**Tracked stair climber for an occupied manual wheelchair**

**Who needs it and why**
- Schools, care homes and public buildings without a lift buy it from mobility dealers.
- One trained attendant takes a passenger, seated in their own chair, up or down a straight flight.
- We expect to sell 400 a year, at a middle price. Cost matters, but after safety.

**Load and duty**
- 150 kg of chair and passenger, on stairs up to 35° with risers up to 180 mm
- At least 6 m/min
- 20 storeys of 3 m climbed on one charge
- 12 V supply, 335 W rated input
- Hand force on the attendant: 300 N at most

**Chairs it must take**
- Folding chairs with 22 to 24 inch rear wheels
- Back tubes of 22 mm, 380 to 480 mm apart
- Armrest heights that differ by 180 mm
- Cross braces as low as 200 mm above the floor

**Size and mass**
- Ready for the stair, without a chair: at most 1,650 mm long and 700 mm wide
- 54 kg empty
- Comes apart without tools to go in a car

**Safety and surroundings**
- Stops and holds on the stair when the attendant lets go or the power fails
- Can be brought off the stair without power
- Turns on a landing
- Used indoors and under porches, with wet shoes and grit
- To be tested to ISO 7176-28

**Our shop and suppliers**
- We weld, machine, paint and assemble. Regular suppliers cover electronics, upholstery, forgings, extrusions, mouldings, castings, sheet and tube work, composites, rubber and springs.

# The design

## What the stair asks

At 35° with 180 mm risers, the nosings lie 314 mm apart. At the target mass, 204 kg stands on them. Gravity pulls 204 × 9.81 × sin 35° = 1,150 N down the slope.

The machine always stands nose downhill, with the attendant uphill. The drive shaft sits at the nose, so the loaded lower run of each belt is pulled straight on to its sprocket and the upper run stays slack.

The belts run straight for 905 mm. That always spans two nosings and usually three. A 600 mm run would at times rest on one.

## Holding the chair

| Choice | Taken | Alternative | Why it loses |
|---|---|---|---|
| Carrying the chair | Tilting column that grips the chair | Platform with ramp | A 578 × 900 mm floor in 3 mm steel weighs 12 kg and still needs a tilt |
| Drive | One shaft for both tracks | Motor per track | Second motor, brake and reducer, only to steer |
| Reducer | Three spur stages | Worm | At 60 % efficiency the same motor gives 77 N m; the stair asks about 100 |
| Belt support | Sliding strips | Road wheels | They save friction, but add bearings, and a nosing can sit between two wheels |

The crawler goes under the chair from behind with the column upright. Two clamps close round the back tubes under the armrests, and two arms back up the wheels. The attendant then pulls the column back 42° until it latches. On the steepest stair the passenger sits about 8° back from upright.

I take the load's centre as 170 mm ahead of the pivot and 400 mm above it. Starting the tilt needs 150 × 9.81 × 0.17 / 1.03 = 243 N at the handlebar. This falls to nothing at 23°. At the latch the load and the column together pull back with about 250 N, which the attendant must hold.

Latched on the 35° stair, the load's weight line meets the belts about 360 mm behind the drive shaft. The lowest nosing is never more than 314 mm behind it. That margin is small and needs a ballast test. A passenger who leans forward can use it up, so the column must latch further back, as far as that test asks with nobody at the handlebar. Each degree moves the weight line 9 mm back but adds about 11 N to the attendant's hold, so past 44° and about 270 N the handlebar must be longer, and the latch switch lower to clear the column's bar.

## Drive and brake

The motor gives 250 W at 2,500 rpm, or 0.95 N m. Stages of 5, 5 and 5.38 make 134.6 to 1. At 88 % efficiency that is 113 N m and 18.6 rpm, and a 17-tooth sprocket at 22.3 mm pitch turns it into 7.0 m/min.

Sliding friction of 0.2 adds 330 N to the slope's pull, so climbing asks 1,480 N × 0.060 m = 89 N m. I estimate another 10 N m for belt tension and bending, and 3.5 N m for the machine's excess mass: about 103 N m.

- **Gear teeth.** The last mesh carries 113 / 0.0488 = 2,300 N on teeth of module 1.5, 22 mm wide. That is about 200 MPa at the root, of some 430 that case-hardened 16MnCr5 endures. The flanks are nearer their limit, at about 1,200 of 1,500 MPa before shocks and uneven contact.
- **Output shaft.** If one track does all the work, its sprocket pulls about 2.9 kN, 42 mm outside the bearing's middle. The 25 mm shaft sees 79 MPa in bending. Doubled for the notch at its shoulder and joined with 37 MPa of torsion, that makes about 170 MPa; C45 endures some 250.
- **Sprocket keys.** A jam on one track at the 170 N m current limit puts 170 / 0.0125 = 13,600 N on its key. The 40 mm key bears on 32 × 3 mm of the cast hub, at 142 MPa. A 32 mm key would reach 189 MPa, close to yield.
- **Brake.** A spring-applied brake of 2 N m on the motor's tail holds 2 × 134.6 / 0.060 = 4.5 kN at the belts. It acts through all three gear stages, so they must stay sound: the model has no second brake behind them. Before release, their life under shocks and peak torque has to be worked out, or a brake added on the output shaft.

Without power, the attendant holds the brake's lever out and turns the motor's tail with a hand crank clipped to the left rail.

## Low enough for the chair, free to turn on a landing

Hold-down rollers on the pivot shaft bend the upper runs down. Without them the belts would pass over the pivot about 94 mm higher. Ahead of the mount, the key is the highest fitting under the brace, at 186 mm.

Four 100 mm wheels on two rockers lift the tail's belts off the floor. The rockers' pivots lie 12 mm behind the load's centre, so pressing the handlebar mostly lifts the crawler's own weight. Two degrees more tilt would put the load's centre behind them, so the ballast test must also show that the nose then stays down on the level. A backward tip on the level is caught by the belts' heel after atan(20/125) = 9°.

## Latch and clamps

On the steepest stair the load tries to swing the column forward. The hook holds 162 N m / 0.17 m = 950 N. A sprung pin through the shut hook blocks the pedal, and a switch lets the run buttons work only when that pin is home.

Each clamp arm carries 760 N. With the clamps at their widest, the 25 × 25 × 2 mm cross bar reaches 760 × 195 / 1,308 = 113 MPa beside its carriage. The chair also pulls each clamp forward with about 200 N, which adds 200 × 195 / 1,308 = 30 MPa. At the middle pin's holes the first rises to 760 × 195 / 1,138 = 130 MPa, so S355 leaves a factor of 355 / 160 = 2.2. The carriage moves 200 mm in 20 mm steps.

## Making 400 a year

| Pieces | Material | Process | What it asks of the shape |
|---|---|---|---|
| Rails, gear case and cover | aluminium A356 | sand casting, machining | draft, cores, milled seats |
| Sprockets | aluminium A356 | investment casting | teeth without draft |
| Gears and pinion shafts | 16MnCr5 | turning, hobbing, hardening | room for the hob |
| Output, pivot and idler shafts | steel C45 | turning | round bar, threads in the ends |
| Idlers; carriage and clamps | aluminium 6061-T6 | turning; milling | plain bores, few set-ups |
| Mount and foot plates, rockers | steel S235 | laser cutting, welding | flat outlines |
| Hook, clamp arms | steel S355 | laser cutting | reamed pivots |
| Column tube, handlebar | steel S235 | sawing; bending | stock tube |
| Covers, column head | steel DC01 | laser cutting, folding | even thickness |
| Wear strips | acetal | cut, bent hot | 3 mm sheet |
| Hold-down rollers | PA6 | injection moulding | even walls, no slides |
| Headrest pad | foam | moulding | rounded edges |

One casting gives each rail its belt guide, seal seat and idler arm, where a welded rail would need many pieces. Die-casting tools would not pay at 800 rails. Behind the motor the rail is 53 mm deep over its lips, with a section modulus of about 3,900 mm³ at its top edge. Half the loaded machine's weight over a 628 mm span, twice the nosings' distance, gives 1,040 × 628 / 4 = 163 N m, or 42 MPa, where the casting endures about 60 in fatigue.

Bought parts include the belts, motor, brake, bearings, wheels, batteries, switches, index plungers and safety belt.

## Power and wiring

Two 6 V, 20 Ah lead-acid blocks sit in a removable case. A storey at 35° takes 45 s at about 25 A, or 0.3 Ah, so 20 storeys take 6 Ah. Lithium would save about 4 kg, cost more and still miss the mass target.

Power leads of 4 mm² stay between battery and nose. A six-core harness follows the right rail's top edge to a plug at the column's foot. Brake and contactor are fed only while a button is held, and for 0.4 s after.

## Assembly and service

The reducer is built first, with motor, brake and electronics. Rails, cross members and mount follow, then sprockets, idlers, belts and rockers. Nose cover and battery close the crawler. The column is built apart and lowered into the mount; the pivot shaft, hold-down rollers and hook follow. In use it lifts off the shaft and drops back over it.

For a belt change, the rocker, hold-down roller and outer sprocket flange come off and the idler is slackened.

## Check against the brief

| Target | Verdict |
|---|---|
| 150 kg at 35° | **Missed** for a passenger who leans forward and can use up the small stability margin, until the column latches as far back as the ballast test asks. Drive to be tested: about 103 of 113 N m used |
| 6 m/min | Met: 7.0 at rated torque |
| 20 storeys | To be tested: about 6 Ah, in 15 minutes of motor duty |
| 12 V, 335 W | To be tested: 27 A × 12 V plus 11 W for brake and contactor |
| 300 N hand force | To be tested: about 250 N for the tilt, and more for a deeper one, if the load's centre is where I take it; turning on a landing is still to be measured |
| Chairs | Clamps met: 380 to 480 mm and 200 mm of height. Wheels to be tested: on the narrowest chair the tyre's inner side lies about 190 + 34 = 224 mm from the middle, so the holder's sleeve is 94 mm long and starts at 223.5 mm. A 72 mm sleeve would leave 22 mm of the tyre's width to the arm's bare tube |
| 200 mm under the brace | Met: 186 mm |
| 1,650 × 700 mm | Met: about 1,500 × 635 mm, which leaves 150 mm for a deeper tilt and a longer handlebar |
| 54 kg | **Missed:** estimated 62 kg, 15 of it in the column |
| Apart without tools | Apart met: hook with its pin and pedal, hand-opened keeper and one plug. Loading in a car not shown: without column and battery, about 62 − 15 − 9 = 38 kg stay in the crawler, so a ramp or a second person has to be agreed with the buyer |
| Holds without power | Brake met: 4.5 kN against 1.2 kN; the gears' life to be worked out, and the belts' grip on wet nosings to be tested |
| Off the stair without power | To be tested: hand crank |
| Wet and grit | To be tested: shaft seals, splash guard |
| ISO 7176-28 | To be tested |
| Middle price | Not costed: castings, belts and other bought parts have to be priced at 400 a year before release |

The excess mass is the price of cast rails, lead batteries and a steel column. To come down to 54 kg, the batteries must be lithium after all, and an aluminium column must save the other 4 kg. Both cost more and only just reach the target on these estimates, and the column's strength has to be worked out afresh.

The model that follows has neither the deeper tilt nor the lighter batteries and column. The tilt holds up its release, since a passenger could fall; the mass holds up the series, but not the ballast trials.

design.py (build123d, millimetres) builds the pieces and their assembly, and ends with product, the parts list, where each made piece names the folder of its shop programs. Its other words: bodies: what moves as one, the first standing still; joins: how the copies of a body hold; joints: a tree, each at 0 in the pose drawn; stops: copies that meet at the end of a range; couples: gears, screws, belts and cables; followers: pushed along until they touch; rolls: how it runs on the floor; springs: their two ends; cables: drawn only; order: each copy with the way it comes from, and how far; show: about six seconds of the product at work; along: threaded on before the wire is fixed; carries: the load of its use; yearly: how many are made in a year; spec: the ratings, loads, sizes and flows of such a product; drives: what moves each axis; tools: tool points with their payload. Part 1 of 5:

FILE: design.py
"""Tracked stair climber that carries an occupied manual wheelchair.

X runs across, y from the nose to the tail, z up; the origin lies on the floor under the drive shaft.
The column has a frame of its own on the pivot axis, with z up the column and y toward the attendant.
Side plates and castings are drawn in side view, their own z across the machine.
"""

import functools
from math import acos, atan2, cos, degrees, dist, hypot, pi, radians, sin, tan

from build123d import *


UP = (Align.CENTER, Align.CENTER, Align.MIN)
DOWN = (Align.CENTER, Align.CENTER, Align.MAX)
SIDES = (1, -1)  # right, left
THREAD_PITCH = {3: 0.5, 4: 0.7, 5: 0.8, 6: 1.0, 8: 1.25, 10: 1.5, 12: 1.75}
TAP_DRILL = {3: 2.5, 4: 3.3, 5: 4.2, 6: 5.0, 8: 6.8, 10: 8.5, 12: 10.2}
CLEAR = {3: 3.4, 4: 4.5, 5: 5.5, 6: 6.6, 8: 9.0, 12: 13.0}
SUNK_HEAD = 2.24  # ISO 10642: head over thread diameter
BEARING = {"6001": (12, 28, 8, 17.1), "6202": (15, 35, 11, 21.4), "6005": (25, 47, 12, 32)}  # bore, outside, width, inner ring
PRESS = 0.02  # interference of wheels and outer rings; inner rings have half of it, the output wheel twice as much
PIN_PRESS = 0.03  # of dowels in their reamed holes
SLIP, LEAD_IN = 0.02, 0.5  # play of outer rings and dowels that slide home; chamfer at the mouth of each seat
EDGE_BREAK = 0.3  # on cut edges that a hand meets, where the piece is too large to tumble
CLINCH_HOLE = {4: 5.4, 5: 6.4, 6: 8.75}
SEAT = {name: outside - PRESS for name, (_, outside, _, _) in BEARING.items()}
SLIP_SEAT = {name: outside + SLIP for name, (_, outside, _, _) in BEARING.items()}
JOURNAL = {name: bore + PRESS / 2 for name, (bore, _, _, _) in BEARING.items()}
DRAFT = 1.2


def polar(r, angle, about=(0, 0)):
    return (about[0] + r * cos(radians(angle)), about[1] + r * sin(radians(angle)))


def turned_by(point, angle, about=(0, 0)):
    return polar(hypot(*point), degrees(atan2(point[1], point[0])) + angle, about)


# Track
BELT_PITCH, BELT_TEETH, BELT_LUGS, BELT_W, TRACK_X = 22.3, 114, 76, 52, 120
BELT_LAND, BELT_BACK = 2, 5  # rubber inside and outside the steel cords
TOOTH_H, TOOTH_ROOT, TOOTH_TIP = 6, 11, 7
LUG_H, LUG_ROOT, LUG_TIP = 11, 25, 13
SPROCKET_TEETH, ROLLER_TEETH = 17, 12
PITCH_R = SPROCKET_TEETH * BELT_PITCH / (2 * pi)
TIP_R = PITCH_R - BELT_LAND - TOOTH_H
LUG_PITCH = BELT_PITCH * BELT_TEETH / BELT_LUGS
ROLLER_PITCH_R = ROLLER_TEETH * LUG_PITCH / (2 * pi)
AXIS_Z = PITCH_R + BELT_BACK + LUG_H
LIFT, UPSWEEP, TAIL_L = 20, 45, 190
DRIVE = (0, AXIS_Z)
BEND = (905, AXIS_Z + LIFT)  # behind the travel wheels' rims: a nosing is on the straight run before they meet it, and the heel catches a backward tip
IDLER = polar(TAIL_L, UPSWEEP, BEND)
PIVOT = (627, 200)

# Rails
RAIL_X, WEB_T, RAIL_W, SOLE_T, LIP_H = 82, 7, 71, 7.5, 12
GROOVE = (10, 65.5)  # belt guide, from the web's inner face
STRIP_T, STRIP_W, STRIP_HOLES, STRIP_SINK = 3, 54, (200, 440, 640, 865), 0.5
SOLE_R = TIP_R - STRIP_T
SOLE_FRONT, APEX_Y, APEX_RISE, SOLE_END = 78, 400, 7, 92
RAMP_L, RAMP_ANGLE, RAMP_R, RAMP_SCREW = 24, 25, 20, 14  # both ends of the guide turn up and lead in a belt that a nosing has pushed in
EAR_R, EAR_PCD, EAR_RECESS = 42, 61, 2
BULGE = [(64, WEB_T), (104, 66), (232, 66), (300, WEB_T)]  # the web swings out round the motor
BULGE_TOP, WALL_T = 84, 6.5
WEB_TOP = [(BULGE[0][0], BULGE_TOP), (510, BULGE_TOP), (560, 104)]
ARM_W, RIB_T, RIB_YS = 52, 7, (385, 470, 690)
ARM_RIB_H, ARM_RIB_L, ARM_RIB_RUN = 18, 150, 50  # two ribs make a channel of the arm that carries the idler
RISER_YS = (104, 192, 310, 530, 640, 725, 795, 865)  # risers on the outer lip feed the sole and are fettled flush
CRANK_NOTCH = 8  # radius of the notch that lets the hand crank reach the motor
IDLER_TRAVEL, LUG_AT, LUG_T, LUG_W, LUG_L, TENSION_X = 15, 45, 12, 46, 26, 16
CROSS_YS, CROSS_HOLES, CROSS_BOLT_Z = (296, 501), (18, 34), 61
MOUNT_BOLTS, TOOLING_HOLES = [(578, 76), (640, 76)], [(51, 66), (358, 66), (716, 88), (967, 158)]
SPOT_FACE = {6: 13, 8: 20}  # under the cross and mount screws' heads, cast pads are milled level with the web

# Reducer: three spur stages in line, as (module, pinion teeth, wheel teeth) from the tracks to the motor
STAGES = [(1.5, 13, 65), (1.25, 13, 65), (1.0, 13, 70)]
SHIFT, BACKLASH, GEAR_LINE = 0.4, 0.1, 3
TOOTH_CASE = 0.2  # depth of the teeth's hard case, in modules
SHAFT_AT = [sum(m * (a + b) / 2 for m, a, b in STAGES[:k]) for k in range(4)]
CASE_LEFT, CASE_FLOOR, CASE_SPLIT, CASE_RIGHT = -RAIL_X, -70, -29, -17
CASE_NOSE_R, CASE_TAIL_R, CASE_WALL, CASE_BAND, BAND_T = 58, 47, 5, 4, 8
BARREL_D, BARREL_BORE, BARREL_ROOM, BARREL_END = 84, 42, 66, 22
RIM_R, RIM_X, RIM_T = 50, 60, 10  # the flange near the barrel's right end
CASE_SCREWS = [(u, s * v) for u, v in ((-40, 40), (40, 48), (100, 44), (183, 30)) for s in SIDES]
CASE_DOWELS, DOWEL_D, DOWEL_L = [(80, 46.5), (135, -42.5)], 5, 16
CASE_TAP, BOSS_R, END_FLOAT, OUTPUT_FLOAT = 15, 6, 0.3, 0.5  # the left output bearing floats both ways
WHEEL_ROOMS = [(103, 26), (86, 42.5)]  # milled round the output wheel and the second wheel: diameter, depth
OUTPUT_WHEEL, SECOND_WHEEL, FIRST_WHEEL = (-53, -31), (-69, -55), (-40, -31)  # faces, in x
WHEEL_SEATS = (30, 16, 14)
KEY_SIZE = {14: (5, 5, 3, 2.3), 16: (5, 5, 3, 2.3), 25: (8, 7, 4, 3.3), 30: (8, 7, 4, 3.3)}  # DIN 6885: width, height, depth in shaft and hub
SEAL = (30, 40, 4)
MOTOR_D, MOTOR_L, MOTOR_PILOT, MOTOR_PCD, ROTOR_D = 80, 118, 30, 62, 10
BRAKE_D, BRAKE_L, BRAKE_PCD, BRAKE_FLAT = 72, 30, 60, 4
RELEASE_AT, RELEASE_L, RELEASE_SWING = 18, 78, 10  # the brake's hand release
CRANK_HEX, CRANK_D, CRANK_THROW, CRANK_LEGS, CRANK_Y, CRANK_CLIPS = (8, 11), 7, 60, (85, 55), 512, (440, 486)
MOTOR_WATTS, MOTOR_RPM, EFFICIENCY = 250, 2500, 0.88  # 113 N m at the sprockets and 7 m/min

# Sprockets, idlers and hold-down rollers
SPROCKET_X, SPROCKET_W, HUB_L, CUP_D = 90, 57, 46, 72
SPROCKET_HUB, SPROCKET_WEB = 46, 16
FLANGE_D, FLANGE_T, CAST_FLANGE_T, FLANGE_PCD = 122, 2.5, 3.5, 88
SHAFT_D, SHAFT_END, END_WASHER = 25, 135.5, (36, 4)
IDLER_X, IDLER_W, IDLER_HUB, IDLER_FLANGE, IDLER_CUP = 90.5, 59, 42, (120, 2.5), 94
IDLER_WINDOWS, WHEEL_WINDOWS = (6, 68, 24), [(6, 63, 18), (6, 48, 16)]  # lightening holes: count, pitch circle, diameter
SLIDER_T, SLIDER_W, SLIDER_REACH = 5, 30, 34
IDLER_NECK, IDLER_FLATS = 20, 13  # the flats run in the rail's slot and hold the shaft against its nut
PIVOT_D, ROLLER_W, ROLLER_WALL, ROLLER_TOOTH = 20, 52, 2.2, (7.5, 3.4, 2.8)  # tooth: height, root, tip

# Mount and latch
MOUNT_T, MOUNT_BOSS, MOUNT_TAIL, LOCK_WASHER = 8, 24, 99, (13.5, 8.7, 2.5)
MOUNT_WINDOW, MOUNT_LOW = [(574, 90, 10), (700, 90, 8), (649, 175, 12), (608, 175, 12), (574, 134, 12)], 60
MOUNT_X = RAIL_X - MOUNT_T
SUPPORT_Y, SUPPORT_Z, SUPPORT_T, SUPPORT_LEG = (700, 846), 66, 3, 20
STOP_Y, STOP_ANGLE = 566, (25, 3)
LATCH_R, LATCH_D, NOTCH_PLAY = 170, 16, 0.8
HOOK, HOOK_T, HOOK_PIN, HOOK_OPEN, HOOK_LUG_T, HOOK_PLAY = (795, 88), 8, 12, 12, 8, 0.5
PEDAL, PEDAL_AT = (70, 50, 4), (108, 72)
HOOK_HEEL = (38, 45)  # where the opened hook stands on the channel, behind its pin
SPRING_AT, SPRING_TOP, HOOK_SPRING = 28, 16, (1.8, 15.5, 8, 52)  # spring: wire, outside, coils, free length
LATCH_SWITCH, COLUMN_SOCKET = (-40, 753), (36, 722)
SWITCH_BARREL, PLUNGER_D, PLUNGER_TRAVEL = 7, 7, 3
LOCK_AT, LOCK_HOLE, LOCK_EAR, LOCK_STROKE = (18, 46), 8, 12, 12  # the safety pin through the shut hook, from the hook's pin
HARNESS_HOLE, HARNESS_Z, HARNESS_TIE, TIE_HOLE, LOCK_LEADS = 8, 53.5, (609, 72), 6, (-40, 808)

# Travel wheels
ROCKER, ROCKER_SWING, ROCKER_X, ROCKER_T = (780, 75), 30, 160, 8
WHEEL_D, WHEEL_W, WHEEL_SPAN, WHEEL_X, AXLE_D = 100, 28, 130, 172, 12
BASE_T, BASE_BOLT, STUB_D, STUB_SPIGOT, STUB_NECK = 8, 34, 26, 20, 24
SPRING_PLATE_X, SPRING_PLATE_T = 135, 6
PIN_D, FIXED_PIN_R, ROCKER_PIN_R = 10, 31, 48
HUB_X, HUB_W, HUB_D, HUB_COLLAR = 157, 40, 32, 36
BUSH_BORE, BUSH_D, BUSH_L, BUSH_FLANGE = 20, 23, 16.5, (30, 1.5)  # ISO 3547
COIL_WIRE, COIL_R, COIL_TURNS, COIL_PITCH, COIL_X, COIL_KINK, COIL_LEG = 2.5, 16, 3, 2.8, 143, 23, 56

# Nose cover and electrics
COVER_W, COVER_Y, COVER_Z, COVER_T, COVER_CLIP, COVER_SKIRT = 172, (-27, 187), 160, 2, (14, 21), 12
COVER_NOTCH = (-58, -35, 172)
COVER_SCREWS = [(2, 7), (44, 7), (24, 121), (24, 167)]
KEY_AT, ROCKER_SWITCH_AT, BREAKER_AT, GROMMET_AT = (2, 57), (41, 57), (23, 99), (63, 96)
ROCKER_HOLE, GROMMET_HOLE = (22, 37), 14
SMALL_FITTING, MEDIUM_FITTING, KEY_FITTING, BUTTON_FITTING, FITTING_PLAY, LOCKNUT_H = 12, 16, 19, 22, 0.3, 3  # threads of panel parts, pitch 1
CHARGE_PLUG_Y, CATCH_X, CATCH_SCREWS = 117, -27, (138, 152)
BRACKET_T, FRONT_TAB_END, SHELF_Y, STANDOFF = 3, 35, 104, 8
BOARD, BOARD_AT, BOARD_INSET = (84, 70, 1.6), (35, 81), 4.5
BOARD_PLUGS = {"supply": (36, -9), "motor": (-3.6, -28), "brake": (27, 30.5), "contactor": (-30, 30.5), "key": (-20.5, 30.5), "loading": (-8.5, 30.5),
               "column": (3.5, 30.5)}  # pin 1
GUARD_T, GUARD_X, GUARD_Y, GUARD_Z, GUARD_LIP = 1, (-6, 81), (44, 106, 126), (33, 156), 72
GUARD_SCREWS = [(16, 117), (62, 117)]
CABLE_NOTCH, HARNESS_CLIPS = (72, 107, 140), (340, 480)

# Battery case
BOX_W, BOX_Y, BOX_Z, BOX_T, BOX_TAB = 161, (211, 499), (76, 174.8), 1.2, (40, 24)
LID_GAP, LID_SKIRT, LID_SCREW = 0.3, 10, 14
BATTERY, BATTERY_YS = (157, 118, 83), (248, 376)  # two 6 V 20 Ah blocks on their sides
FUSE_AT, STRAP_Y, STRAP_W = (-52, 232), (272, 452), 20
PLUG_AT, PLUG = (-46.5, 148), (20, 14)
CROSS_T, CROSS_H, CROSS_TOP, CROSS_EAR = 2.5, 30, 28, 44
BOX_STUD = (55, 16)  # from the middle, and ahead of the front cross member's web
CLIP_T, CLIP_REACH, CLIP_GAP, CLIP_SCREW = 1.5, 22, 1, 40

# Column, in its own frame
RECLINE = 42
TUBE_W, TUBE_Y, TUBE_Z, TUBE_WALL = 90, (69, 119), (170, 840), 2
FOOT_X, FOOT_T, JAW_PLAY, TOE = 70, 3, 0.5, (-60, -40)
FOOT_FRONT = [TOE, (-12, 228), (TUBE_Y[0], 330)]
FOOT_WINDOWS = [((72, 58), 40), ((8, 125), 22), ((34, 212), 22)]  # centre, radius; a hand reaches the jaw keeper through the first
FOOT_COVER_T, SOLE_PLATE = 1.2, (40, 128, 5)
KEEPER, KEEPER_T, KEEPER_PLAY, KEEPER_OPEN, KEEPER_PIN = (0, 42), 3, 0.5, 22, 8  # it hooks under the pivot shaft and shuts the jaws
KEEPER_GRIP, KEEPER_LIP, KEEPER_TOES = (62, -28, -4), 7, 8  # grip: reach, lower and upper edge
KEEPER_WIRE, KEEPER_COIL_R, KEEPER_TURNS, KEEPER_PITCH, KEEPER_LEG = 2, 7, 6, 2.2, 125  # its spring; the angle of the leg on the foot cover
HOLDER_D, HOLDER_WALL, HOLDER_R, HOLDER_X, HOLDER_ROOT, HOLDER_DROP = 25, 2, 50, (74, 174), (94, 298), 209
SPIGOT_D, SPIGOT_BORE, SPIGOT_END = 22, 17, 122  # the holder arms swing on it
SECTOR_R, SECTOR_AT, SECTOR_STEP, SECTOR_HOLES = 80, -96, 8, 5  # settings for 22 to 24 inch wheels
OVERALL_W, SLEEVE, STRETCH = 635, (32, 94, 3), 0.8
HEAD_TOP, HEAD_W, HEAD_T, CHEEK_T = 1038, 157, 1.5, 2
HEAD_BACK = [(126, HEAD_TOP), (154, 964), (TUBE_Y[1], TUBE_Z[1] + 4)]
HEAD_LIP, PANEL_TAB, PANEL_SCREW_X = 20, 20, 26
BAR_D, BAR_WALL, BAR_HALF, BAR_DROP, BAR_R, GRIP_D = 25, 1.6, 186, 122, 55, 33
STOP_BUTTON_Y, BUTTON_X, BUTTON_AT, GAUGE = 108, 42, 48, (36, 20)
REST_Z, REST_H, REST_W, REST_BACK, REST_FLAT, REST_WING, REST_T = 903, 112, 208, 24, 38, 27, 2
REST_FRONT, REST_TIP, REST_BOLT_Y, CLEVIS_W, CLEVIS_T = -14, -46, 48, 44, 3
BELT_ANCHORS, WEBBING, ANCHOR_SLEEVE = (940, 380), (48, 1.6), (10, 1.5)
ANCHOR_PLATE, ANCHOR_SLOT, WIDE_WASHER = (60, 44, 2.5), (50, 5, 32), (18, 6.4, 1.6)  # slot: length, width, from the bolt

# Cross bar and chair clamps: the chair hangs by its armrests on two arms that swing round its handle tubes
BAR_Y, BAR_Z, CROSS_BAR, BAR_PLAY = 31, 420, (25, 2, 572), 0.6
HEIGHT_RANGE, HEIGHT_PITCH = (-20, 180), 20
GUIDE_D, GUIDE_X, GUIDE_Y, GUIDE_TAP, GUIDE_LUG_T, GUIDE_EAR = 16, 27, 56, 12.5, 5, (4, 15)
CARRIAGE_Y, CARRIAGE_Z, CARRIAGE_STEP, CARRIAGE_PIN_Z = (13, 67.5), (-50, 18), (44, -18), -30
INDEX_THREAD, INDEX_DEPTH, INDEX_PIN, INDEX_STROKE, INDEX_HOLE, SPRING_PIN = 10, 9.5, 6, 6, 6.5, (4, 32)
CLAMP_X, CLAMP_SPACING, CHAIR_TUBE_D, CHAIR_TUBE_Y = 225, (380, 480), 22, -20
CLAMP_IN, CLAMP_OUT, CLAMP_Y, CLAMP_Z, CLAMP_STEP, CLAMP_KNOB_X = 18, 35, (-48, 55), (-45, 18), (13, -31), 8
ARM_T, ARM_PIVOT, ARM_PIVOT_D, ARM_SWING, ARM_TIP, ARM_GAP, ARM_LOCK = 10, (-3, 1), 8, 45, -16, 2.7, (24.5, -27)
ARM_EAR, FORK_PLAY, FORK_END = -9, 0.5, -33
PAD, PAD_RAMP = (20, 8, 3), (8, 2)

# The chair, in the column's frame
CHAIR_HUB, CHAIR_WHEEL_R, CHAIR_WHEEL_X, CHAIR_TYRE = (-115, 78), 277, 274, 30
CASTOR_AT, CASTOR_R = (234, -526, -131), 68

# Worked out from the sizes above
RATIO = functools.reduce(lambda ratio, stage: ratio * stage[2] / stage[1], STAGES, 1)
SHAFTS = [polar(at, GEAR_LINE, DRIVE) for at in SHAFT_AT]
EAR_HOLES = [polar(EAR_PCD / 2, 45 + 90 * k) for k in range(4)]
MOTOR_HOLES = [polar(MOTOR_PCD / 2, 45 + 90 * k) for k in range(4)]
FLANGE_HOLES = [polar(FLANGE_PCD / 2, 45 + 90 * k) for k in range(4)]
BRAKE_HOLES = [polar(BRAKE_PCD / 2, 90 + 120 * k) for k in range(3)]
BOARD_HOLES = [(s * (BOARD[0] / 2 - BOARD_INSET), t * (BOARD[1] / 2 - BOARD_INSET)) for s in SIDES for t in SIDES]
BRACKET_SCREWS = [turned_by(CASE_SCREWS[k], GEAR_LINE, DRIVE) for k in (2, 3, 4)]
CROSS_BOLTS = [(y + dy, CROSS_BOLT_Z) for y in CROSS_YS for dy in CROSS_HOLES]
ROCKER_BOLTS = [(ROCKER[0] + s * BASE_BOLT, ROCKER[1]) for s in SIDES]
WHEEL_AT = [(s * WHEEL_SPAN / 2, WHEEL_D / 2 - ROCKER[1]) for s in SIDES]
RUN_SLOPE = degrees(atan2(LIFT, BEND[0]))
RUN_UNDER = lambda y: AXIS_Z - SOLE_R / cos(radians(RUN_SLOPE)) + y * LIFT / BEND[0]
SOLE = [
    (SOLE_FRONT, RUN_UNDER(SOLE_FRONT)),
    (APEX_Y, RUN_UNDER(APEX_Y) + APEX_RISE),  # the inverted V on which the machine tips over the top step
    polar(SOLE_R / cos(radians((UPSWEEP - RUN_SLOPE) / 2)), (UPSWEEP + RUN_SLOPE) / 2 - 90, BEND),
    turned_by((-SOLE_END, -SOLE_R), UPSWEEP, IDLER),
]
SOLE_RADII = [RAMP_R, 600, SOLE_R + 1, RAMP_R]
NOSE_RAMP, TAIL_RAMP = RUN_SLOPE - RAMP_ANGLE, UPSWEEP + RAMP_ANGLE
LATCH_BARS = [polar(LATCH_R, RECLINE), (LATCH_R, 0)]  # caught reclined, caught upright
HOLDER_LEAN = 23.6
HOLDER_SCREW = polar(SECTOR_R, SECTOR_AT, HOLDER_ROOT)
HOLDER_END = polar(HOLDER_DROP, HOLDER_LEAN - 90, HOLDER_ROOT)
BAR_AT = (TUBE_Y[0] + HEAD_T + BAR_D / 2, HEAD_TOP - HEAD_T - BAR_D / 2)
HEAD_FLARE = degrees(atan2(HEAD_W / 2 - TUBE_W / 2 + HEAD_T, HEAD_TOP - TUBE_Z[1]))
PANEL_SLOPE = degrees(atan2(HEAD_BACK[1][1] - HEAD_BACK[0][1], HEAD_BACK[1][0] - HEAD_BACK[0][0]))
GUIDE_Z = (BAR_Z + CARRIAGE_Z[0] + HEIGHT_RANGE[0], BAR_Z + CARRIAGE_Z[1] + HEIGHT_RANGE[1])
WIDTH_RANGE = [spacing / 2 - CLAMP_X for spacing in CLAMP_SPACING]
BAR_STOPS = [CLAMP_SPACING[0] / 2 - CLAMP_IN - SPRING_PIN[0] / 2, CLAMP_SPACING[1] / 2 + CLAMP_OUT + SPRING_PIN[0] / 2]
BAR_WINDOW = CROSS_BAR[0] + BAR_PLAY
INDEX_HOLES = [z - HEIGHT_RANGE[0] + CARRIAGE_PIN_Z - CARRIAGE_Z[0] for z in range(HEIGHT_RANGE[0], HEIGHT_RANGE[1] + 1, HEIGHT_PITCH)]
BOX_STUDS = [(s * BOX_STUD[0], CROSS_YS[0] - BOX_STUD[1]) for s in SIDES]

# Turned pieces, as (diameter, up to) along their axes
OUTPUT_SHAFT = (-SHAFT_END, [(JOURNAL["6005"], -72), (28, OUTPUT_WHEEL[0] - 1), (WHEEL_SEATS[0] + 2 * PRESS, OUTPUT_WHEEL[1]), (35, -25), (28, 72),
                             (JOURNAL["6005"], SHAFT_END)])
SECOND_SHAFT = (CASE_FLOOR - 8, [(JOURNAL["6001"], CASE_FLOOR), (WHEEL_SEATS[1] + PRESS, SECOND_WHEEL[1]),
                                 (STAGES[0][0] * (STAGES[0][1] + 2 + 2 * SHIFT), CASE_SPLIT - 1), (16, CASE_SPLIT),
                                 (JOURNAL["6001"], CASE_SPLIT + 8)])
FIRST_SHAFT = (CASE_FLOOR - 8, [(JOURNAL["6001"], CASE_FLOOR), (14, CASE_FLOOR + 0.8),
                                (STAGES[1][0] * (STAGES[1][1] + 2 + 2 * SHIFT), SECOND_WHEEL[1] + 1), (WHEEL_SEATS[2] + PRESS, CASE_SPLIT),
                                (JOURNAL["6001"], CASE_SPLIT + 8)])
WHEEL_SPANS = [OUTPUT_WHEEL, SECOND_WHEEL, (SECOND_WHEEL[1] + 1, FIRST_WHEEL[1])]
WHEEL_KEYS = [18, 12, 18]
SPROCKET_KEY = (SHAFT_END - 23, 40)  # middle, length
IDLER_SHAFT = (RAIL_X - 24, [(12, RAIL_X - 3), (IDLER_FLATS, RAIL_X + 0.5), (IDLER_NECK, RAIL_X + WEB_T), (26, IDLER_X + 1.5), (20, IDLER_X + 3),
                             (15, IDLER_X + IDLER_HUB - 0.3)])
PIVOT_END = TRACK_X + ROLLER_W / 2 + 0.5
PIVOT_SHAFT = (-PIVOT_END, [(PIVOT_D - 0.05, PIVOT_END)])
STUB_END = HUB_X + HUB_W + BUSH_FLANGE[1] + 0.1  # its washer keeps the rocker on without clamping it
STUB_SHAFT = (RAIL_X + WEB_T + 1, [(STUB_SPIGOT - 0.1, RAIL_X + WEB_T + BASE_T), (STUB_D, SPRING_PLATE_X), (STUB_NECK, HUB_X - BUSH_FLANGE[1] - 0.1),
                                   (BUSH_BORE - 0.05, STUB_END)])
AXLE_END = WHEEL_X + WHEEL_W + 0.3
WHEEL_AXLE = (ROCKER_X + 2, [(AXLE_D - 0.1, ROCKER_X + ROCKER_T), (18, WHEEL_X - 0.2), (AXLE_D - 0.06, AXLE_END)])
HOOK_SPAN = HOOK_T / 2 + HOOK_PLAY + HOOK_LUG_T
HOOK_PIVOT = (-HOOK_SPAN - 4, [(HOOK_PIN - 0.06, HOOK_SPAN + 0.3), (17, HOOK_SPAN + 3.3)])
CLIP_GROOVE = (9, -HOOK_SPAN - 1.3, 1.15)  # DIN 6799: diameter, start, width
LATCH_BAR = (-FOOT_X - FOOT_T, [(LATCH_D, FOOT_X + FOOT_T)])
FOOT_OUT = FOOT_X + FOOT_T
KEEPER_PIVOT = (-FOOT_OUT - 4, [(KEEPER_PIN - 0.06, FOOT_OUT + 4)])
KEEPER_GROOVES = [(6, start, 0.75) for start in (FOOT_OUT + 0.25, -FOOT_OUT - 1)]  # DIN 6799: diameter, start, width
SPIGOT_R = HOLDER_D / 2 - HOLDER_WALL - 0.2
SPIGOT_HALF = [(SPIGOT_D / 2, FOOT_OUT), (SPIGOT_R, FOOT_OUT + 1), (SPIGOT_R, SPIGOT_END - 0.5), (SPIGOT_R - 0.5, SPIGOT_END)]  # radius, z
SPIGOT_LINE = [(r, -z) for r, z in SPIGOT_HALF[::-1]] + SPIGOT_HALF
GUIDE_BAR = (0, [(GUIDE_D - 0.06, GUIDE_Z[1] - GUIDE_Z[0])])


# Sketches and features that several pieces share

def rounded_path(points, radii, shift=0):
    """The edges of a line through points, its corners rounded, moved to its left by shift."""
    points = [Vector(p) for p in points]
    radii = radii if isinstance(radii, list) else [radii] * (len(points) - 2)
    ways = [(b - a).normalized() for a, b in zip(points, points[1:])]
    left = lambda way: Vector(-way.Y, way.X) * shift
    edges, here = [], points[0] + left(ways[0])
    for corner, r, a, b in zip(points[1:], radii, ways, ways[1:]):
        lead = r * tan(radians(a.get_angle(b)) / 2)
        start, end = corner - a * lead + left(a), corner + b * lead + left(b)
        edges += [Edge.make_line(here, start), Edge.make_tangent_arc(start, a, end)]
        here = end
    return edges + [Edge.make_line(here, points[-1] + left(ways[-1]))]


def band(points, radii, first, second):
    """The strip between two parallels of a rounded line: the section of a bent sheet."""
    one, other = rounded_path(points, radii, first), rounded_path(points, radii, second)
    return upward(Face(Wire([*one, Edge.make_line(one[-1] @ 1, other[-1] @ 1), *other, Edge.make_line(other[0] @ 0, one[0] @ 0)])))


def upward(face):
    return face if face.normal_at().Z > 0 else -face


def outline(*corners):
    """A polygon; a third number rounds that corner."""
    with BuildSketch() as sketch:
        add(upward(Face(Wire.make_polygon([c[:2] for c in corners]))))
        for c in corners:
            if len(c) > 2:
                fillet(sketch.vertices().sort_by_distance(c[:2])[0], c[2])
    return sketch.sketch


def hull(r0, r1, length):
    """Two circles on the x axis, joined by their tangents."""
    angle = degrees(acos((r0 - r1) / length))
    a, b, c, d = polar(r0, angle), polar(r0, -angle), polar(r1, -angle, (length, 0)), polar(r1, angle, (length, 0))
    return Face(Wire([Edge.make_three_point_arc(a, (-r0, 0), b), Edge.make_line(b, c), Edge.make_three_point_arc(c, (length + r1, 0), d),
                      Edge.make_line(d, a)]))


def stepped(shaft, edge=0.5, bore=False):
    """The (radius, z) line of a stepped shaft or bore, with its outer corners chamfered."""
    z, steps = shaft
    way, points = -1 if bore else 1, []
    for k, (d, end) in enumerate(steps):
        r, ends = d / 2, []
        for other in (k - 1, k + 1):
            drop = way * (r - steps[other][0] / 2) if 0 <= other < len(steps) else edge * 2
            ends.append(min(edge, drop / 2 + 0.25, drop, (end - z) / 3) if drop > 0 else 0)
        points += [(r - way * ends[0], z), (r, z + ends[0])] if ends[0] else [(r, z)]
        points += [(r, end - ends[1]), (r - way * ends[1], end)] if ends[1] else [(r, end)]
        z = end
    return [p for p, q in zip(points, [None] + points) if q is None or dist(p, q) > 1e-6]


def half_section(outside, inside=None):
    """The face that is revolved about z for a turned piece."""
    inside = inside or [(0, outside[0][1]), (0, outside[-1][1])]
    return Plane.XZ * Face(Wire.make_polygon(outside + inside[::-1]))


def ring_lines(d, bore, length, edge=0.4):
    return stepped((0, [(d, length)]), edge), stepped((0, [(bore, length)]), edge, bore=True)


def drill_depth(size, depth):
    """How deep the full diameter of the tap drill goes for a blind thread."""
    return depth + 3 * THREAD_PITCH[size]


def blind(d, depth):
    """A drilled hole from the origin down, with the drill's point."""
    return Solid.revolve(half_section([(0, -depth - 0.3 * d), (d / 2, -depth), (d / 2, 0)], [(0, 0)]), 360, Axis.Z)


def tapped(size, depth):
    """A blind tapped hole from the origin down."""
    r, deep = TAP_DRILL[size] / 2, drill_depth(size, depth)
    return Solid.revolve(half_section([(0, -deep - 0.6 * r), (r, -deep), (r, -depth), (size / 2, -depth), (size / 2, 0)], [(0, 0)]), 360, Axis.Z)


def countersunk(size, depth):
    """The hole for an ISO 10642 screw, from the origin down."""
    head, r = SUNK_HEAD * size / 2, CLEAR[size] / 2
    return Solid.revolve(half_section([(r, -depth), (r, r - head), (head + 1, 1)]), 360, Axis.Z)


def cut_at(plane, points, tool):
    with Locations(*[plane.location * Pos(*p) for p in points]):
        add(tool, mode=Mode.SUBTRACT)


def pierce(plane, points, d, depth):
    """Plain holes from plane down to depth."""
    cut_at(plane, points, Solid.make_cylinder(d / 2, depth, Plane.XY.offset(-depth)))


def lead_in(plane, points, d):
    """Chamfers the mouths of holes in plane."""
    cut_at(plane, points, Solid.make_cone(d / 2 - 0.2, d / 2 + LEAD_IN, LEAD_IN + 0.2, Plane.XY.offset(-LEAD_IN - 0.2)))


def seat_at(plane, points, d, depth):
    """Bores with a lead-in, from plane down to depth."""
    pierce(plane, points, d, depth)
    lead_in(plane, points, d)


def level(z, way=1):
    """A plane at height z whose points keep their x and y signs only when way is 1."""
    return Plane((0, 0, z), (1, 0, 0), (0, 0, way))


def window_centres(windows):
    count, circle, _ = windows
    return [polar(circle / 2, 360 * (k + 0.5) / count) for k in range(count)]


def gear(module, teeth, shift):
    """An involute spur gear of 20 degrees, one tooth on the x axis."""
    pitch, pressure = module * teeth / 2, radians(20)
    base, root, tip = pitch * cos(pressure), pitch - module * (1.25 - shift), pitch + module * (1 + shift)
    involute = lambda a: tan(a) - a
    half = lambda r: degrees((pi * module / 2 + 2 * shift * module * tan(pressure) - BACKLASH) / (2 * pitch) + involute(pressure) - involute(acos(min(base / r, 1))))
    radii = [root + (tip - root) * f for f in (0, 0.2, 0.45, 0.72, 1)]
    edges = []
    for k in range(teeth):
        at, step = 360 * k / teeth, 360 / teeth
        rise, fall = [polar(r, at - half(r)) for r in radii], [polar(r, at + half(r)) for r in radii[::-1]]
        edges += [Edge.make_spline([Vector(p) for p in rise]), Edge.make_three_point_arc(rise[-1], polar(tip, at), fall[0]),
                  Edge.make_spline([Vector(p) for p in fall]),
                  Edge.make_three_point_arc(fall[-1], polar(root, at + step / 2), polar(root, at + step - half(root)))]
    return upward(Face(Wire(edges)))


def cog(teeth, root, tip, root_w, tip_w, phase=0):
    """A wheel with straight-flanked teeth."""
    edges, step = [], 360 / teeth
    low, high = degrees(root_w / 2 / root), degrees(tip_w / 2 / tip)
    for k in range(teeth):
        at = phase + k * step
        a, b, c, d = polar(root, at - low), polar(tip, at - high), polar(tip, at + high), polar(root, at + low)
        edges += [Edge.make_line(a, b), Edge.make_three_point_arc(b, polar(tip, at), c), Edge.make_line(c, d),
                  Edge.make_three_point_arc(d, polar(root, at + step / 2), polar(root, at + step - low))]
    return upward(Face(Wire(edges)))


def shaft_keyway(d, middle, length):
    """Cuts a DIN 6885 keyseat on the +x side of a shaft along z."""
    width, _, depth, _ = KEY_SIZE[d]
    with BuildSketch(Plane((d / 2 - depth, 0, middle), (0, 0, 1), (1, 0, 0))) as seat:
        SlotOverall(length, width)
    extrude(seat.sketch, amount=depth + 1, mode=Mode.SUBTRACT)


def hub_keyway(d, length):
    """Cuts a DIN 6885 keyway on the +x side of a bore that starts at z = 0."""
    width, _, _, depth = KEY_SIZE[d]
    Box(d / 2 + depth, width, length, align=(Align.MIN, Align.CENTER, Align.MIN), mode=Mode.SUBTRACT)


def block(x, y, z, mode=Mode.ADD):
    """A box between pairs of coordinates."""
    add(Solid.make_box(abs(x[1] - x[0]), abs(y[1] - y[0]), abs(z[1] - z[0]), Plane((min(x), min(y), min(z)))), mode=mode)


def side_fold(points, t, r, x):
    """Adds a sheet that is bent about x: points are (y, z) on the face to whose left the metal lies, r the radii on that face."""
    extrude(Plane.YZ.offset(x[0]) * band(points, r, 0, t), amount=x[1] - x[0], dir=(1, 0, 0))


def cross_fold(points, t, r, y):
    """The same, bent about y, with points (x, z)."""
    extrude(Plane.XZ.offset(-y[0]) * band(points, r, 0, t), amount=y[1] - y[0], dir=(0, 1, 0))


def plan_fold(points, t, r, z):
    """The same, bent about z, with points (x, y)."""
    extrude(Plane.XY.offset(z[0]) * band(points, r, 0, t), amount=z[1] - z[0], dir=(0, 0, 1))


def tube_along(edges, d, bore=0):
    path = Wire(edges)
    plane = Plane(edges[0] @ 0, z_dir=edges[0] % 0)
    return Solid.sweep(Face(Wire.make_circle(d / 2, plane), [Wire.make_circle(bore / 2, plane)] if bore else []), path)


def rod(a, b, d):
    a, b = Vector(a), Vector(b)
    return Solid.make_cylinder(d / 2, (b - a).length, Plane(a, z_dir=b - a))


def across(x, at=(0, 0), turn=0, way=1):
    """The place of a piece whose own z runs across the machine; at is (y, z)."""
    return Location(Plane((x, *at), (0, *polar(1, turn)), (way, 0, 0)))


def facing(point, way, x_dir=None):
    return Location(Plane(origin=point, x_dir=x_dir, z_dir=way))


# Track

BELT_WHEELS = [(DRIVE, PITCH_R), (BEND, PITCH_R), (IDLER, PITCH_R), (PIVOT, -ROLLER_PITCH_R)]  # a negative radius presses from outside


def belt_runs():
    """The cord line from the sprocket's front, underside first, as (length, start, heading, radius) of each arc and straight."""
    headings = []
    for (a, ra), (b, rb) in zip(BELT_WHEELS, BELT_WHEELS[1:] + BELT_WHEELS[:1]):
        headings.append(degrees(atan2(b[1] - a[1], b[0] - a[0]) + acos((rb - ra) / dist(a, b))) - 90)
    runs = []
    for k, (centre, r) in enumerate(BELT_WHEELS + BELT_WHEELS[:1]):
        before, after = -90 if k == 0 else headings[k - 1], 270 if k == len(headings) else headings[k]
        runs.append((abs(r) * radians((after - before) * (1 if r > 0 else -1) % 360), polar(r, before - 90, centre), before, r))
        if k < len(headings):
            start, (ahead, ahead_r) = polar(r, after - 90, centre), BELT_WHEELS[(k + 1) % len(headings)]
            runs.append((dist(start, polar(ahead_r, after - 90, ahead)), start, after, 0))
    return runs


BELT_RUNS = belt_runs()
BELT_LENGTH = sum(run[0] for run in BELT_RUNS)


def on_belt(s, out):
    """The point at s along the cord line, moved outward."""
    s %= BELT_LENGTH
    for length, start, heading, r in BELT_RUNS:
        if s <= length + 1e-9:
            if r:
                return polar(r + out, heading - 90 + degrees(s / r), polar(r, heading + 90, start))
            return polar(out, heading - 90, polar(s, heading, start))
        s -= length


LUG_START = BELT_RUNS[0][0] + LUG_TIP / 2 - radians(RUN_SLOPE) * PITCH_R  # a lug stands on the floor under the sprocket


def belt_side(count, start, low, high, root, tip):
    edges, step = [], BELT_LENGTH / count
    for k in range(count):
        s = start + k * step
        for a, b, out in ((s - tip / 2, s + tip / 2, high), (s + root / 2, s + step - root / 2, low)):
            p, m, q = on_belt(a, out), on_belt((a + b) / 2, out), on_belt(b, out)
            edges.append(Edge.make_line(p, q) if dist(m, ((p[0] + q[0]) / 2, (p[1] + q[1]) / 2)) < 0.01 else Edge.make_three_point_arc(p, m, q))
        edges += [Edge.make_line(on_belt(s - root / 2, low), on_belt(s - tip / 2, high)),
                  Edge.make_line(on_belt(s + tip / 2, high), on_belt(s + root / 2, low))]
    return upward(Face(Wire(edges)))


def roller_turn():
    """The angle at which a hold-down roller's tooth lies between two lugs."""
    start, step = sum(run[0] for run in BELT_RUNS[:6]), BELT_LENGTH / BELT_LUGS
    gap = on_belt(LUG_START + (round((start + BELT_RUNS[6][0] / 2 - LUG_START) / step - 0.5) + 0.5) * step, 0)
    return degrees(atan2(gap[1] - PIVOT[1], gap[0] - PIVOT[0]))


def make_track():
    with BuildPart() as track:
        extrude(belt_side(BELT_LUGS, LUG_START, BELT_BACK, BELT_BACK + LUG_H, LUG_ROOT, LUG_TIP), amount=BELT_W / 2, both=True)
        extrude(belt_side(BELT_TEETH, 0, -BELT_LAND, -BELT_LAND - TOOTH_H, TOOTH_ROOT, TOOTH_TIP), amount=BELT_W, both=True, mode=Mode.SUBTRACT)
    return track.part


# Rails and cross members

def on_tail(along, out):
    """A point of the side view, measured from the idler along and across the upsweep."""
    return turned_by((along, out), UPSWEEP, IDLER)


def under_sole(y):
    """The plane of the sole's underside at y, its normal pointing down."""
    a, b = SOLE[:2] if y < APEX_Y else SOLE[1:3]
    slope = (b[1] - a[1]) / (b[0] - a[0])
    return Plane((y, a[1] + (y - a[0]) * slope, TRACK_X - RAIL_X), (0, 0, 1), (slope, -1, 0))


def under_ramp(foot, slope, along):
    """The plane of a ramp's underside, measured from its foot toward the tail."""
    return Plane((*polar(along, slope, foot), TRACK_X - RAIL_X), (0, 0, 1), (*polar(1, slope - 90), 0))


STRIP_PLANES = [*[under_sole(y) for y in STRIP_HOLES], under_ramp(SOLE[0], NOSE_RAMP, -RAMP_SCREW), under_ramp(SOLE[-1], TAIL_RAMP, RAMP_SCREW)]
TENSION_HOLE = Plane((*on_tail(LUG_AT + LUG_T + 1, 0), -TENSION_X), z_dir=(*polar(1, UPSWEEP), 0))
IDLER_SLOT = [on_tail(3 - IDLER_TRAVEL - 8, 0), on_tail(3 + 8, 0)]
ARM_ROOT = on_tail((WEB_TOP[-1][1] - on_tail(0, ARM_W / 2)[1]) / sin(radians(UPSWEEP)), ARM_W / 2)
RAIL_EARS = [(y, AXIS_Z + z) for y, z in EAR_HOLES]


def motor_bay():
    """The room inside the rail's bulge, above the sole."""
    inner = rounded_path([(0, WEB_T), *BULGE, (APEX_Y, WEB_T)], 12, -WALL_T)[1:-1]
    a, b = inner[0] @ 0, inner[-1] @ 1
    plan = Face(Wire([*inner, *Wire.make_polygon([b, (b.X, -20), (a.X, -20), a], close=False).edges()]))
    with BuildPart() as bay:
        extrude(Plane.XZ * plan, amount=BULGE_TOP + 30, dir=(0, 1, 0))
        extrude(Plane.XY.offset(-30) * band(sole_line(), SOLE_RADII, -60, SOLE_T), amount=120, mode=Mode.SUBTRACT)
        with BuildSketch():
            with Locations(SHAFTS[3]):
                Circle(CRANK_NOTCH)
        extrude(amount=BULGE[1][1])
    return bay.part


def sole_line(more=0):
    """The sole's underside with its ramps, drawn on past both ends by more."""
    return [polar(-RAMP_L - more, NOSE_RAMP, SOLE[0]), *SOLE, polar(RAMP_L + more, TAIL_RAMP, SOLE[-1])]


def belt_groove(depth):
    return Solid.extrude(Plane.XY.offset(GROOVE[0]) * band(sole_line(8), SOLE_RADII, -depth, 0), (0, 0, GROOVE[1] - GROOVE[0]))


@functools.cache
def rail_casting():
    """The rail without its guide groove, motor bay and holes."""
    lip_end, arm_end, lean = on_tail(-SOLE_END, -SOLE_R), LUG_AT + LUG_T, RAIL_W * tan(radians(DRAFT))
    web = outline((0, AXIS_Z - EAR_R + 2), SOLE[0], SOLE[1], (BEND[0], SOLE[2][1] + 2), (*polar(SOLE_R - 4, UPSWEEP - 90, BEND),), lip_end,
                  (*on_tail(-30, -ARM_W / 2), 20), (*on_tail(arm_end, -ARM_W / 2), 8),
                  (*on_tail(arm_end, ARM_W / 2), 8), (*ARM_ROOT, 60), *[(*p, 20) for p in WEB_TOP[:0:-1]], (*WEB_TOP[0], 8),
                  polar(EAR_R - 0.5, 62, DRIVE))
    swing = rounded_path([(0, WEB_T), *BULGE, (APEX_Y, WEB_T)], 12)[1:-1]
    a, b = swing[0] @ 0, swing[-1] @ 1
    plan = Face(Wire([*swing, *Wire.make_polygon([b, (b.X, 0), (a.X, 0), a], close=False).edges()]))
    with BuildPart() as bulge:
        extrude(outline((BULGE[0][0] - 4, SOLE[0][1] + 3), (APEX_Y - 40, SOLE[1][1]), (APEX_Y - 40, BULGE_TOP - 0.5),
                        (BULGE[0][0] - 4, BULGE_TOP - 0.5)), amount=RAIL_W, taper=DRAFT)
        extrude(Plane.XZ * plan, amount=2 * BULGE_TOP, dir=(0, 1, 0), mode=Mode.INTERSECT)
    with BuildPart() as rail:
        with BuildSketch():
            add(web)
            with Locations(DRIVE):
                Circle(EAR_R)
        extrude(amount=WEB_T, taper=2 * DRAFT)
        loft([band(sole_line(lean), SOLE_RADII, -LIP_H - lean, SOLE_T + lean), level(RAIL_W) * band(sole_line(), SOLE_RADII, -LIP_H, SOLE_T)], ruled=True)
        add(bulge.part)
        for y in RIB_YS:
            foot, reach = under_sole(y).origin.Y + 2, RAIL_W - 8
            rib = lambda z, top, half: level(z) * outline((y - half, foot), (y + half, foot), (y + half, top), (y - half, top))
            loft([rib(WEB_T - 1, BULGE_TOP - 3, RIB_T / 2 + 1), rib(reach, foot + SOLE_T, RIB_T / 2 - 0.3)])
        extrude(outline(*[(*on_tail(u, v), 3) for u, v in ((LUG_AT, -LUG_W / 2), (arm_end, -LUG_W / 2), (arm_end, LUG_W / 2), (LUG_AT, LUG_W / 2))]),
                amount=-LUG_L, taper=DRAFT)
        for s in SIDES:
            middle = s * (ARM_W / 2 - RIB_T / 2 - 1)
            rib = lambda z, start, end, half: level(z) * outline(*[on_tail(u, middle + v) for u, v in ((start, -half), (end, -half), (end, half), (start, half))])
            loft([rib(0, -ARM_RIB_L, arm_end - 5, RIB_T / 2), rib(-ARM_RIB_H, ARM_RIB_RUN - ARM_RIB_L, arm_end - 6, RIB_T / 2 - 0.4)])
    return rail.part


PILOT_DEPTH = {1: EAR_RECESS, -1: EAR_RECESS + OUTPUT_FLOAT}  # the right rail locates its output bearing, the left lets it float


def rail(s):
    """The rail of side s, as it lies on the right."""
    with BuildPart() as part:
        add(rail_casting())
        add(belt_groove(LIP_H + 3), mode=Mode.SUBTRACT)
        add(motor_bay(), mode=Mode.SUBTRACT)
        outer = level(WEB_T)
        seat_at(level(0, -1), [(DRIVE[0], -DRIVE[1])], SLIP_SEAT["6005"], PILOT_DEPTH[s])  # pilots on the output bearing
        seat_at(level(PILOT_DEPTH[s], -1), [(DRIVE[0], -DRIVE[1])], SEAL[1], WEB_T)
        cut_at(outer, RAIL_EARS, countersunk(6, WEB_T))
        pierce(outer, CROSS_BOLTS, CLEAR[6], WEB_T)
        pierce(outer, MOUNT_BOLTS + ROCKER_BOLTS + TOOLING_HOLES, CLEAR[8], WEB_T)
        with BuildSketch():
            SlotCenterPoint((Vector(IDLER_SLOT[0]) + Vector(IDLER_SLOT[1])) / 2, IDLER_SLOT[1], IDLER_FLATS + 0.2)
        extrude(amount=WEB_T, mode=Mode.SUBTRACT)
        pierce(TENSION_HOLE, [(0, 0)], CLEAR[8], LUG_T + 2)
        for plane in STRIP_PLANES:
            pierce(plane, [(0, 0)], 4, SOLE_T + 2)
    return part.part


def make_right_rail():
    return rail(1)


def make_left_rail():
    with BuildPart() as part:
        add(rail(-1))
        mirror(about=Plane.XY, mode=Mode.REPLACE)
    return part.part


def make_wear_strip():
    with BuildPart() as strip:
        extrude(Plane.XY.offset(TRACK_X - RAIL_X) * band(sole_line(), SOLE_RADII, -STRIP_T, 0), amount=STRIP_W / 2, both=True)
        for plane in STRIP_PLANES:
            cut_at(plane.offset(STRIP_T - STRIP_SINK), [(0, 0)], countersunk(4, STRIP_T))
    return strip.part


def make_cross_member():
    """Its top flange carries the battery case; the origin is on the front of its web, at the top."""
    t, r = CROSS_T, 2 * CROSS_T
    with BuildPart() as member:
        plan_fold([(-RAIL_X, CROSS_EAR), (-RAIL_X, 0), (RAIL_X, 0), (RAIL_X, CROSS_EAR)], t, r, (-CROSS_H, -r - 1))
        side_fold([(t, -CROSS_H), (t, 0), (-CROSS_TOP, 0)], t, r, (-RAIL_X + r + 4, RAIL_X - r - 4))
        pierce(Plane.YZ.offset(RAIL_X), [(y, CROSS_BOLT_Z - BOX_Z[0]) for y in CROSS_HOLES], CLEAR[6], 2 * RAIL_X)
        pierce(Plane.XZ, [(s * CLIP_SCREW, -CROSS_H * 2 / 3) for s in SIDES], CLINCH_HOLE[5], t)
        pierce(level(0), [(x, -BOX_STUD[1]) for x, _ in BOX_STUDS], 6, t)
    return member.part


# Reducer; the castings' own x runs from the output shaft to the motor

def case_plan(grow=0):
    return hull(CASE_NOSE_R + grow, CASE_TAIL_R + grow, SHAFT_AT[3])


CASE_EARS = [turned_by(p, -GEAR_LINE) for p in EAR_HOLES]
COUNTERSHAFTS = [(at, 0) for at in SHAFT_AT[1:3]]
SEAT_RELIEF = (20, 1)  # keeps the inner ring and the shaft's end off the floor
SEAT_MOUTH = WHEEL_ROOMS[1][1]  # the cover's seats are spot-faced level with the second wheel's room


def barrel_room():
    """The (radius, z) line of the cored hollow round the output shaft."""
    plate, end, neck, wide = CASE_RIGHT - CASE_SPLIT, RAIL_X - CASE_SPLIT, BARREL_BORE / 2, BARREL_ROOM / 2
    return [(neck, 0), (neck, plate - 4), (wide, plate + 4), (wide, end - BARREL_END - 10), (neck, end - BARREL_END + 2), (neck, end)]


@functools.cache
def case_casting():
    plate, rim, flat = CASE_RIGHT - CASE_SPLIT, RIM_X - CASE_SPLIT, BARREL_D / 2
    # The flange is cut back toward the electrics
    low, high = rim - 4, rim + RIM_T + 4
    cut_back = Plane.XZ.rotated((0, 0, -GEAR_LINE)) * outline((flat + 0.3, low), (RIM_R + 1, low), (RIM_R + 1, high), (flat - 0.3, high))
    with BuildPart() as case:
        extrude(case_plan(CASE_BAND), amount=plate, taper=2 * DRAFT)
        with BuildSketch(level(plate)):
            Circle(BARREL_D / 2)
        extrude(amount=RAIL_X - CASE_RIGHT, taper=DRAFT)
        fillet(case.edges().filter_by(GeomType.CIRCLE).filter_by_position(Axis.Z, plate, plate).sort_by(SortBy.RADIUS)[0], 3)
        with BuildSketch(level(rim)):
            Circle(RIM_R)
        extrude(amount=RIM_T, taper=2 * DRAFT)
        fillet(case.edges().filter_by(GeomType.CIRCLE).filter_by_position(Axis.Z, rim, rim + RIM_T).sort_by(SortBy.RADIUS)[:2], 2.5)
        extrude(cut_back, amount=RIM_R, both=True, mode=Mode.SUBTRACT)
    return case.part

def make_gear_case():
    """The plate that carries the motor, with the barrel round the output shaft; z = 0 is the joint face."""
    plate, end = CASE_RIGHT - CASE_SPLIT, RAIL_X - CASE_SPLIT
    seat, width = SLIP_SEAT["6001"], BEARING["6001"][2]
    inside = level(0, -1)
    with BuildPart() as case:
        add(case_casting())
        revolve(half_section(barrel_room()), Axis.Z, mode=Mode.SUBTRACT)
        seat_at(level(end), [(0, 0)], SEAT["6005"], BEARING["6005"][2] - EAR_RECESS)
        cut_at(level(end), CASE_EARS, tapped(6, 12))
        seat_at(inside, COUNTERSHAFTS, seat, width)
        pierce(inside, COUNTERSHAFTS, SEAT_RELIEF[0], width + SEAT_RELIEF[1])
        seat_at(level(plate), [(SHAFT_AT[3], 0)], MOTOR_PILOT, plate)
        cut_at(inside, [(SHAFT_AT[3] + u, v) for u, v in MOTOR_HOLES], countersunk(5, plate))
        pierce(level(plate), CASE_SCREWS, CLEAR[5], plate)
        seat_at(inside, [(u, -v) for u, v in CASE_DOWELS], DOWEL_D - PIN_PRESS, plate)
    return case.part


def gear_room():
    """The cored hollow of the cover, with the bosses for its screws and dowels."""
    room = CASE_SPLIT - CASE_FLOOR
    with BuildPart() as hollow:
        extrude(case_plan(0.8 - CASE_WALL), amount=-room, taper=DRAFT)
        fillet(hollow.edges().group_by(Axis.Z)[0], 1.5)
        for r, places in ((BOSS_R - 1, CASE_SCREWS[:2]), (BOSS_R, CASE_SCREWS[2:] + CASE_DOWELS)):
            with Locations(*places):
                Cone(r + 0.9, r, room, align=DOWN, mode=Mode.SUBTRACT)
    return hollow.part


def cover_casting():
    with BuildPart() as cover:
        extrude(case_plan(CASE_BAND), amount=-BAND_T, taper=2 * DRAFT)
        extrude(case_plan(1), amount=CASE_LEFT - CASE_SPLIT, taper=DRAFT)
        fillet(cover.edges().group_by(Axis.Z)[0], 4)
        with BuildSketch():
            with Locations(*CASE_SCREWS[:2], *CASE_SCREWS[-2:]):
                Circle(BOSS_R - 1)
        extrude(amount=-CASE_TAP - 8, taper=DRAFT)
    return cover.part


def make_gear_cover():
    """The tub round the gears, packed with grease; z = 0 is the joint face, which is closed with flange sealant."""
    depth, room = CASE_SPLIT - CASE_LEFT, CASE_SPLIT - CASE_FLOOR
    seat, width = SLIP_SEAT["6001"], BEARING["6001"][2] + END_FLOAT
    outside = level(-depth, -1)
    with BuildPart() as cover:
        add(cover_casting())
        add(gear_room(), mode=Mode.SUBTRACT)
        pierce(outside, [(0, 0)], BARREL_BORE, depth - room)
        seat_at(outside, [(0, 0)], SLIP_SEAT["6005"], BEARING["6005"][2] - EAR_RECESS + OUTPUT_FLOAT)
        for at, (d, deep) in zip(SHAFT_AT, WHEEL_ROOMS):
            pierce(level(0), [(at, 0)], d, deep)
        pierce(level(-room), CASE_EARS, 6, depth - room)
        pierce(level(-room), COUNTERSHAFTS, seat, width)
        lead_in(level(-SEAT_MOUTH), COUNTERSHAFTS, seat)
        pierce(level(-room), COUNTERSHAFTS, seat + 6, SEAT_MOUTH - room)
        pierce(level(-room), COUNTERSHAFTS, SEAT_RELIEF[0], width + SEAT_RELIEF[1])
        cut_at(level(0), CASE_SCREWS, tapped(5, CASE_TAP))
        cut_at(level(0), CASE_DOWELS, blind(DOWEL_D + SLIP, DOWEL_L / 2 + 2))
        lead_in(level(0), CASE_DOWELS, DOWEL_D + SLIP)
    return cover.part


def make_output_shaft():
    with BuildPart() as shaft:
        revolve(half_section(stepped(OUTPUT_SHAFT)), Axis.Z)
        shaft_keyway(WHEEL_SEATS[0], sum(OUTPUT_WHEEL) / 2, WHEEL_KEYS[0])
        for s in SIDES:
            shaft_keyway(SHAFT_D, s * SPROCKET_KEY[0], SPROCKET_KEY[1])
            cut_at(level(s * SHAFT_END, s), [(0, 0)], tapped(8, 18))
    return shaft.part


def pinion_span(shaft):
    """Where the teeth of a pinion shaft start and end."""
    steps = shaft[1]
    k = max(range(len(steps)), key=lambda i: steps[i][0])
    return steps[k - 1][1], steps[k][1]


def pinion_shaft(shaft, stage):
    module, teeth, _ = STAGES[stage]
    start, end = pinion_span(shaft)
    with BuildPart() as part:
        revolve(half_section(stepped(shaft, 0.4)), Axis.Z)
        with BuildSketch(level(start)):
            Circle(module * teeth)
            add(gear(module, teeth, SHIFT), mode=Mode.SUBTRACT)
        extrude(amount=end - start, mode=Mode.SUBTRACT)
        shaft_keyway(WHEEL_SEATS[stage + 1], sum(WHEEL_SPANS[stage + 1]) / 2, WHEEL_KEYS[stage + 1])
    return part.part


def make_second_pinion():
    return pinion_shaft(SECOND_SHAFT, 0)


def make_first_pinion():
    return pinion_shaft(FIRST_SHAFT, 1)


def wheel_blank(stage):
    """A gear wheel's steps; the first wheel has a hub beside its teeth."""
    module, _, teeth = STAGES[stage]
    start, end = WHEEL_SPANS[stage]
    rim = (module * (teeth + 2 - 2 * SHIFT), end - start)
    return (0, [(26, FIRST_WHEEL[0] - start), rim] if stage == 2 else [rim])
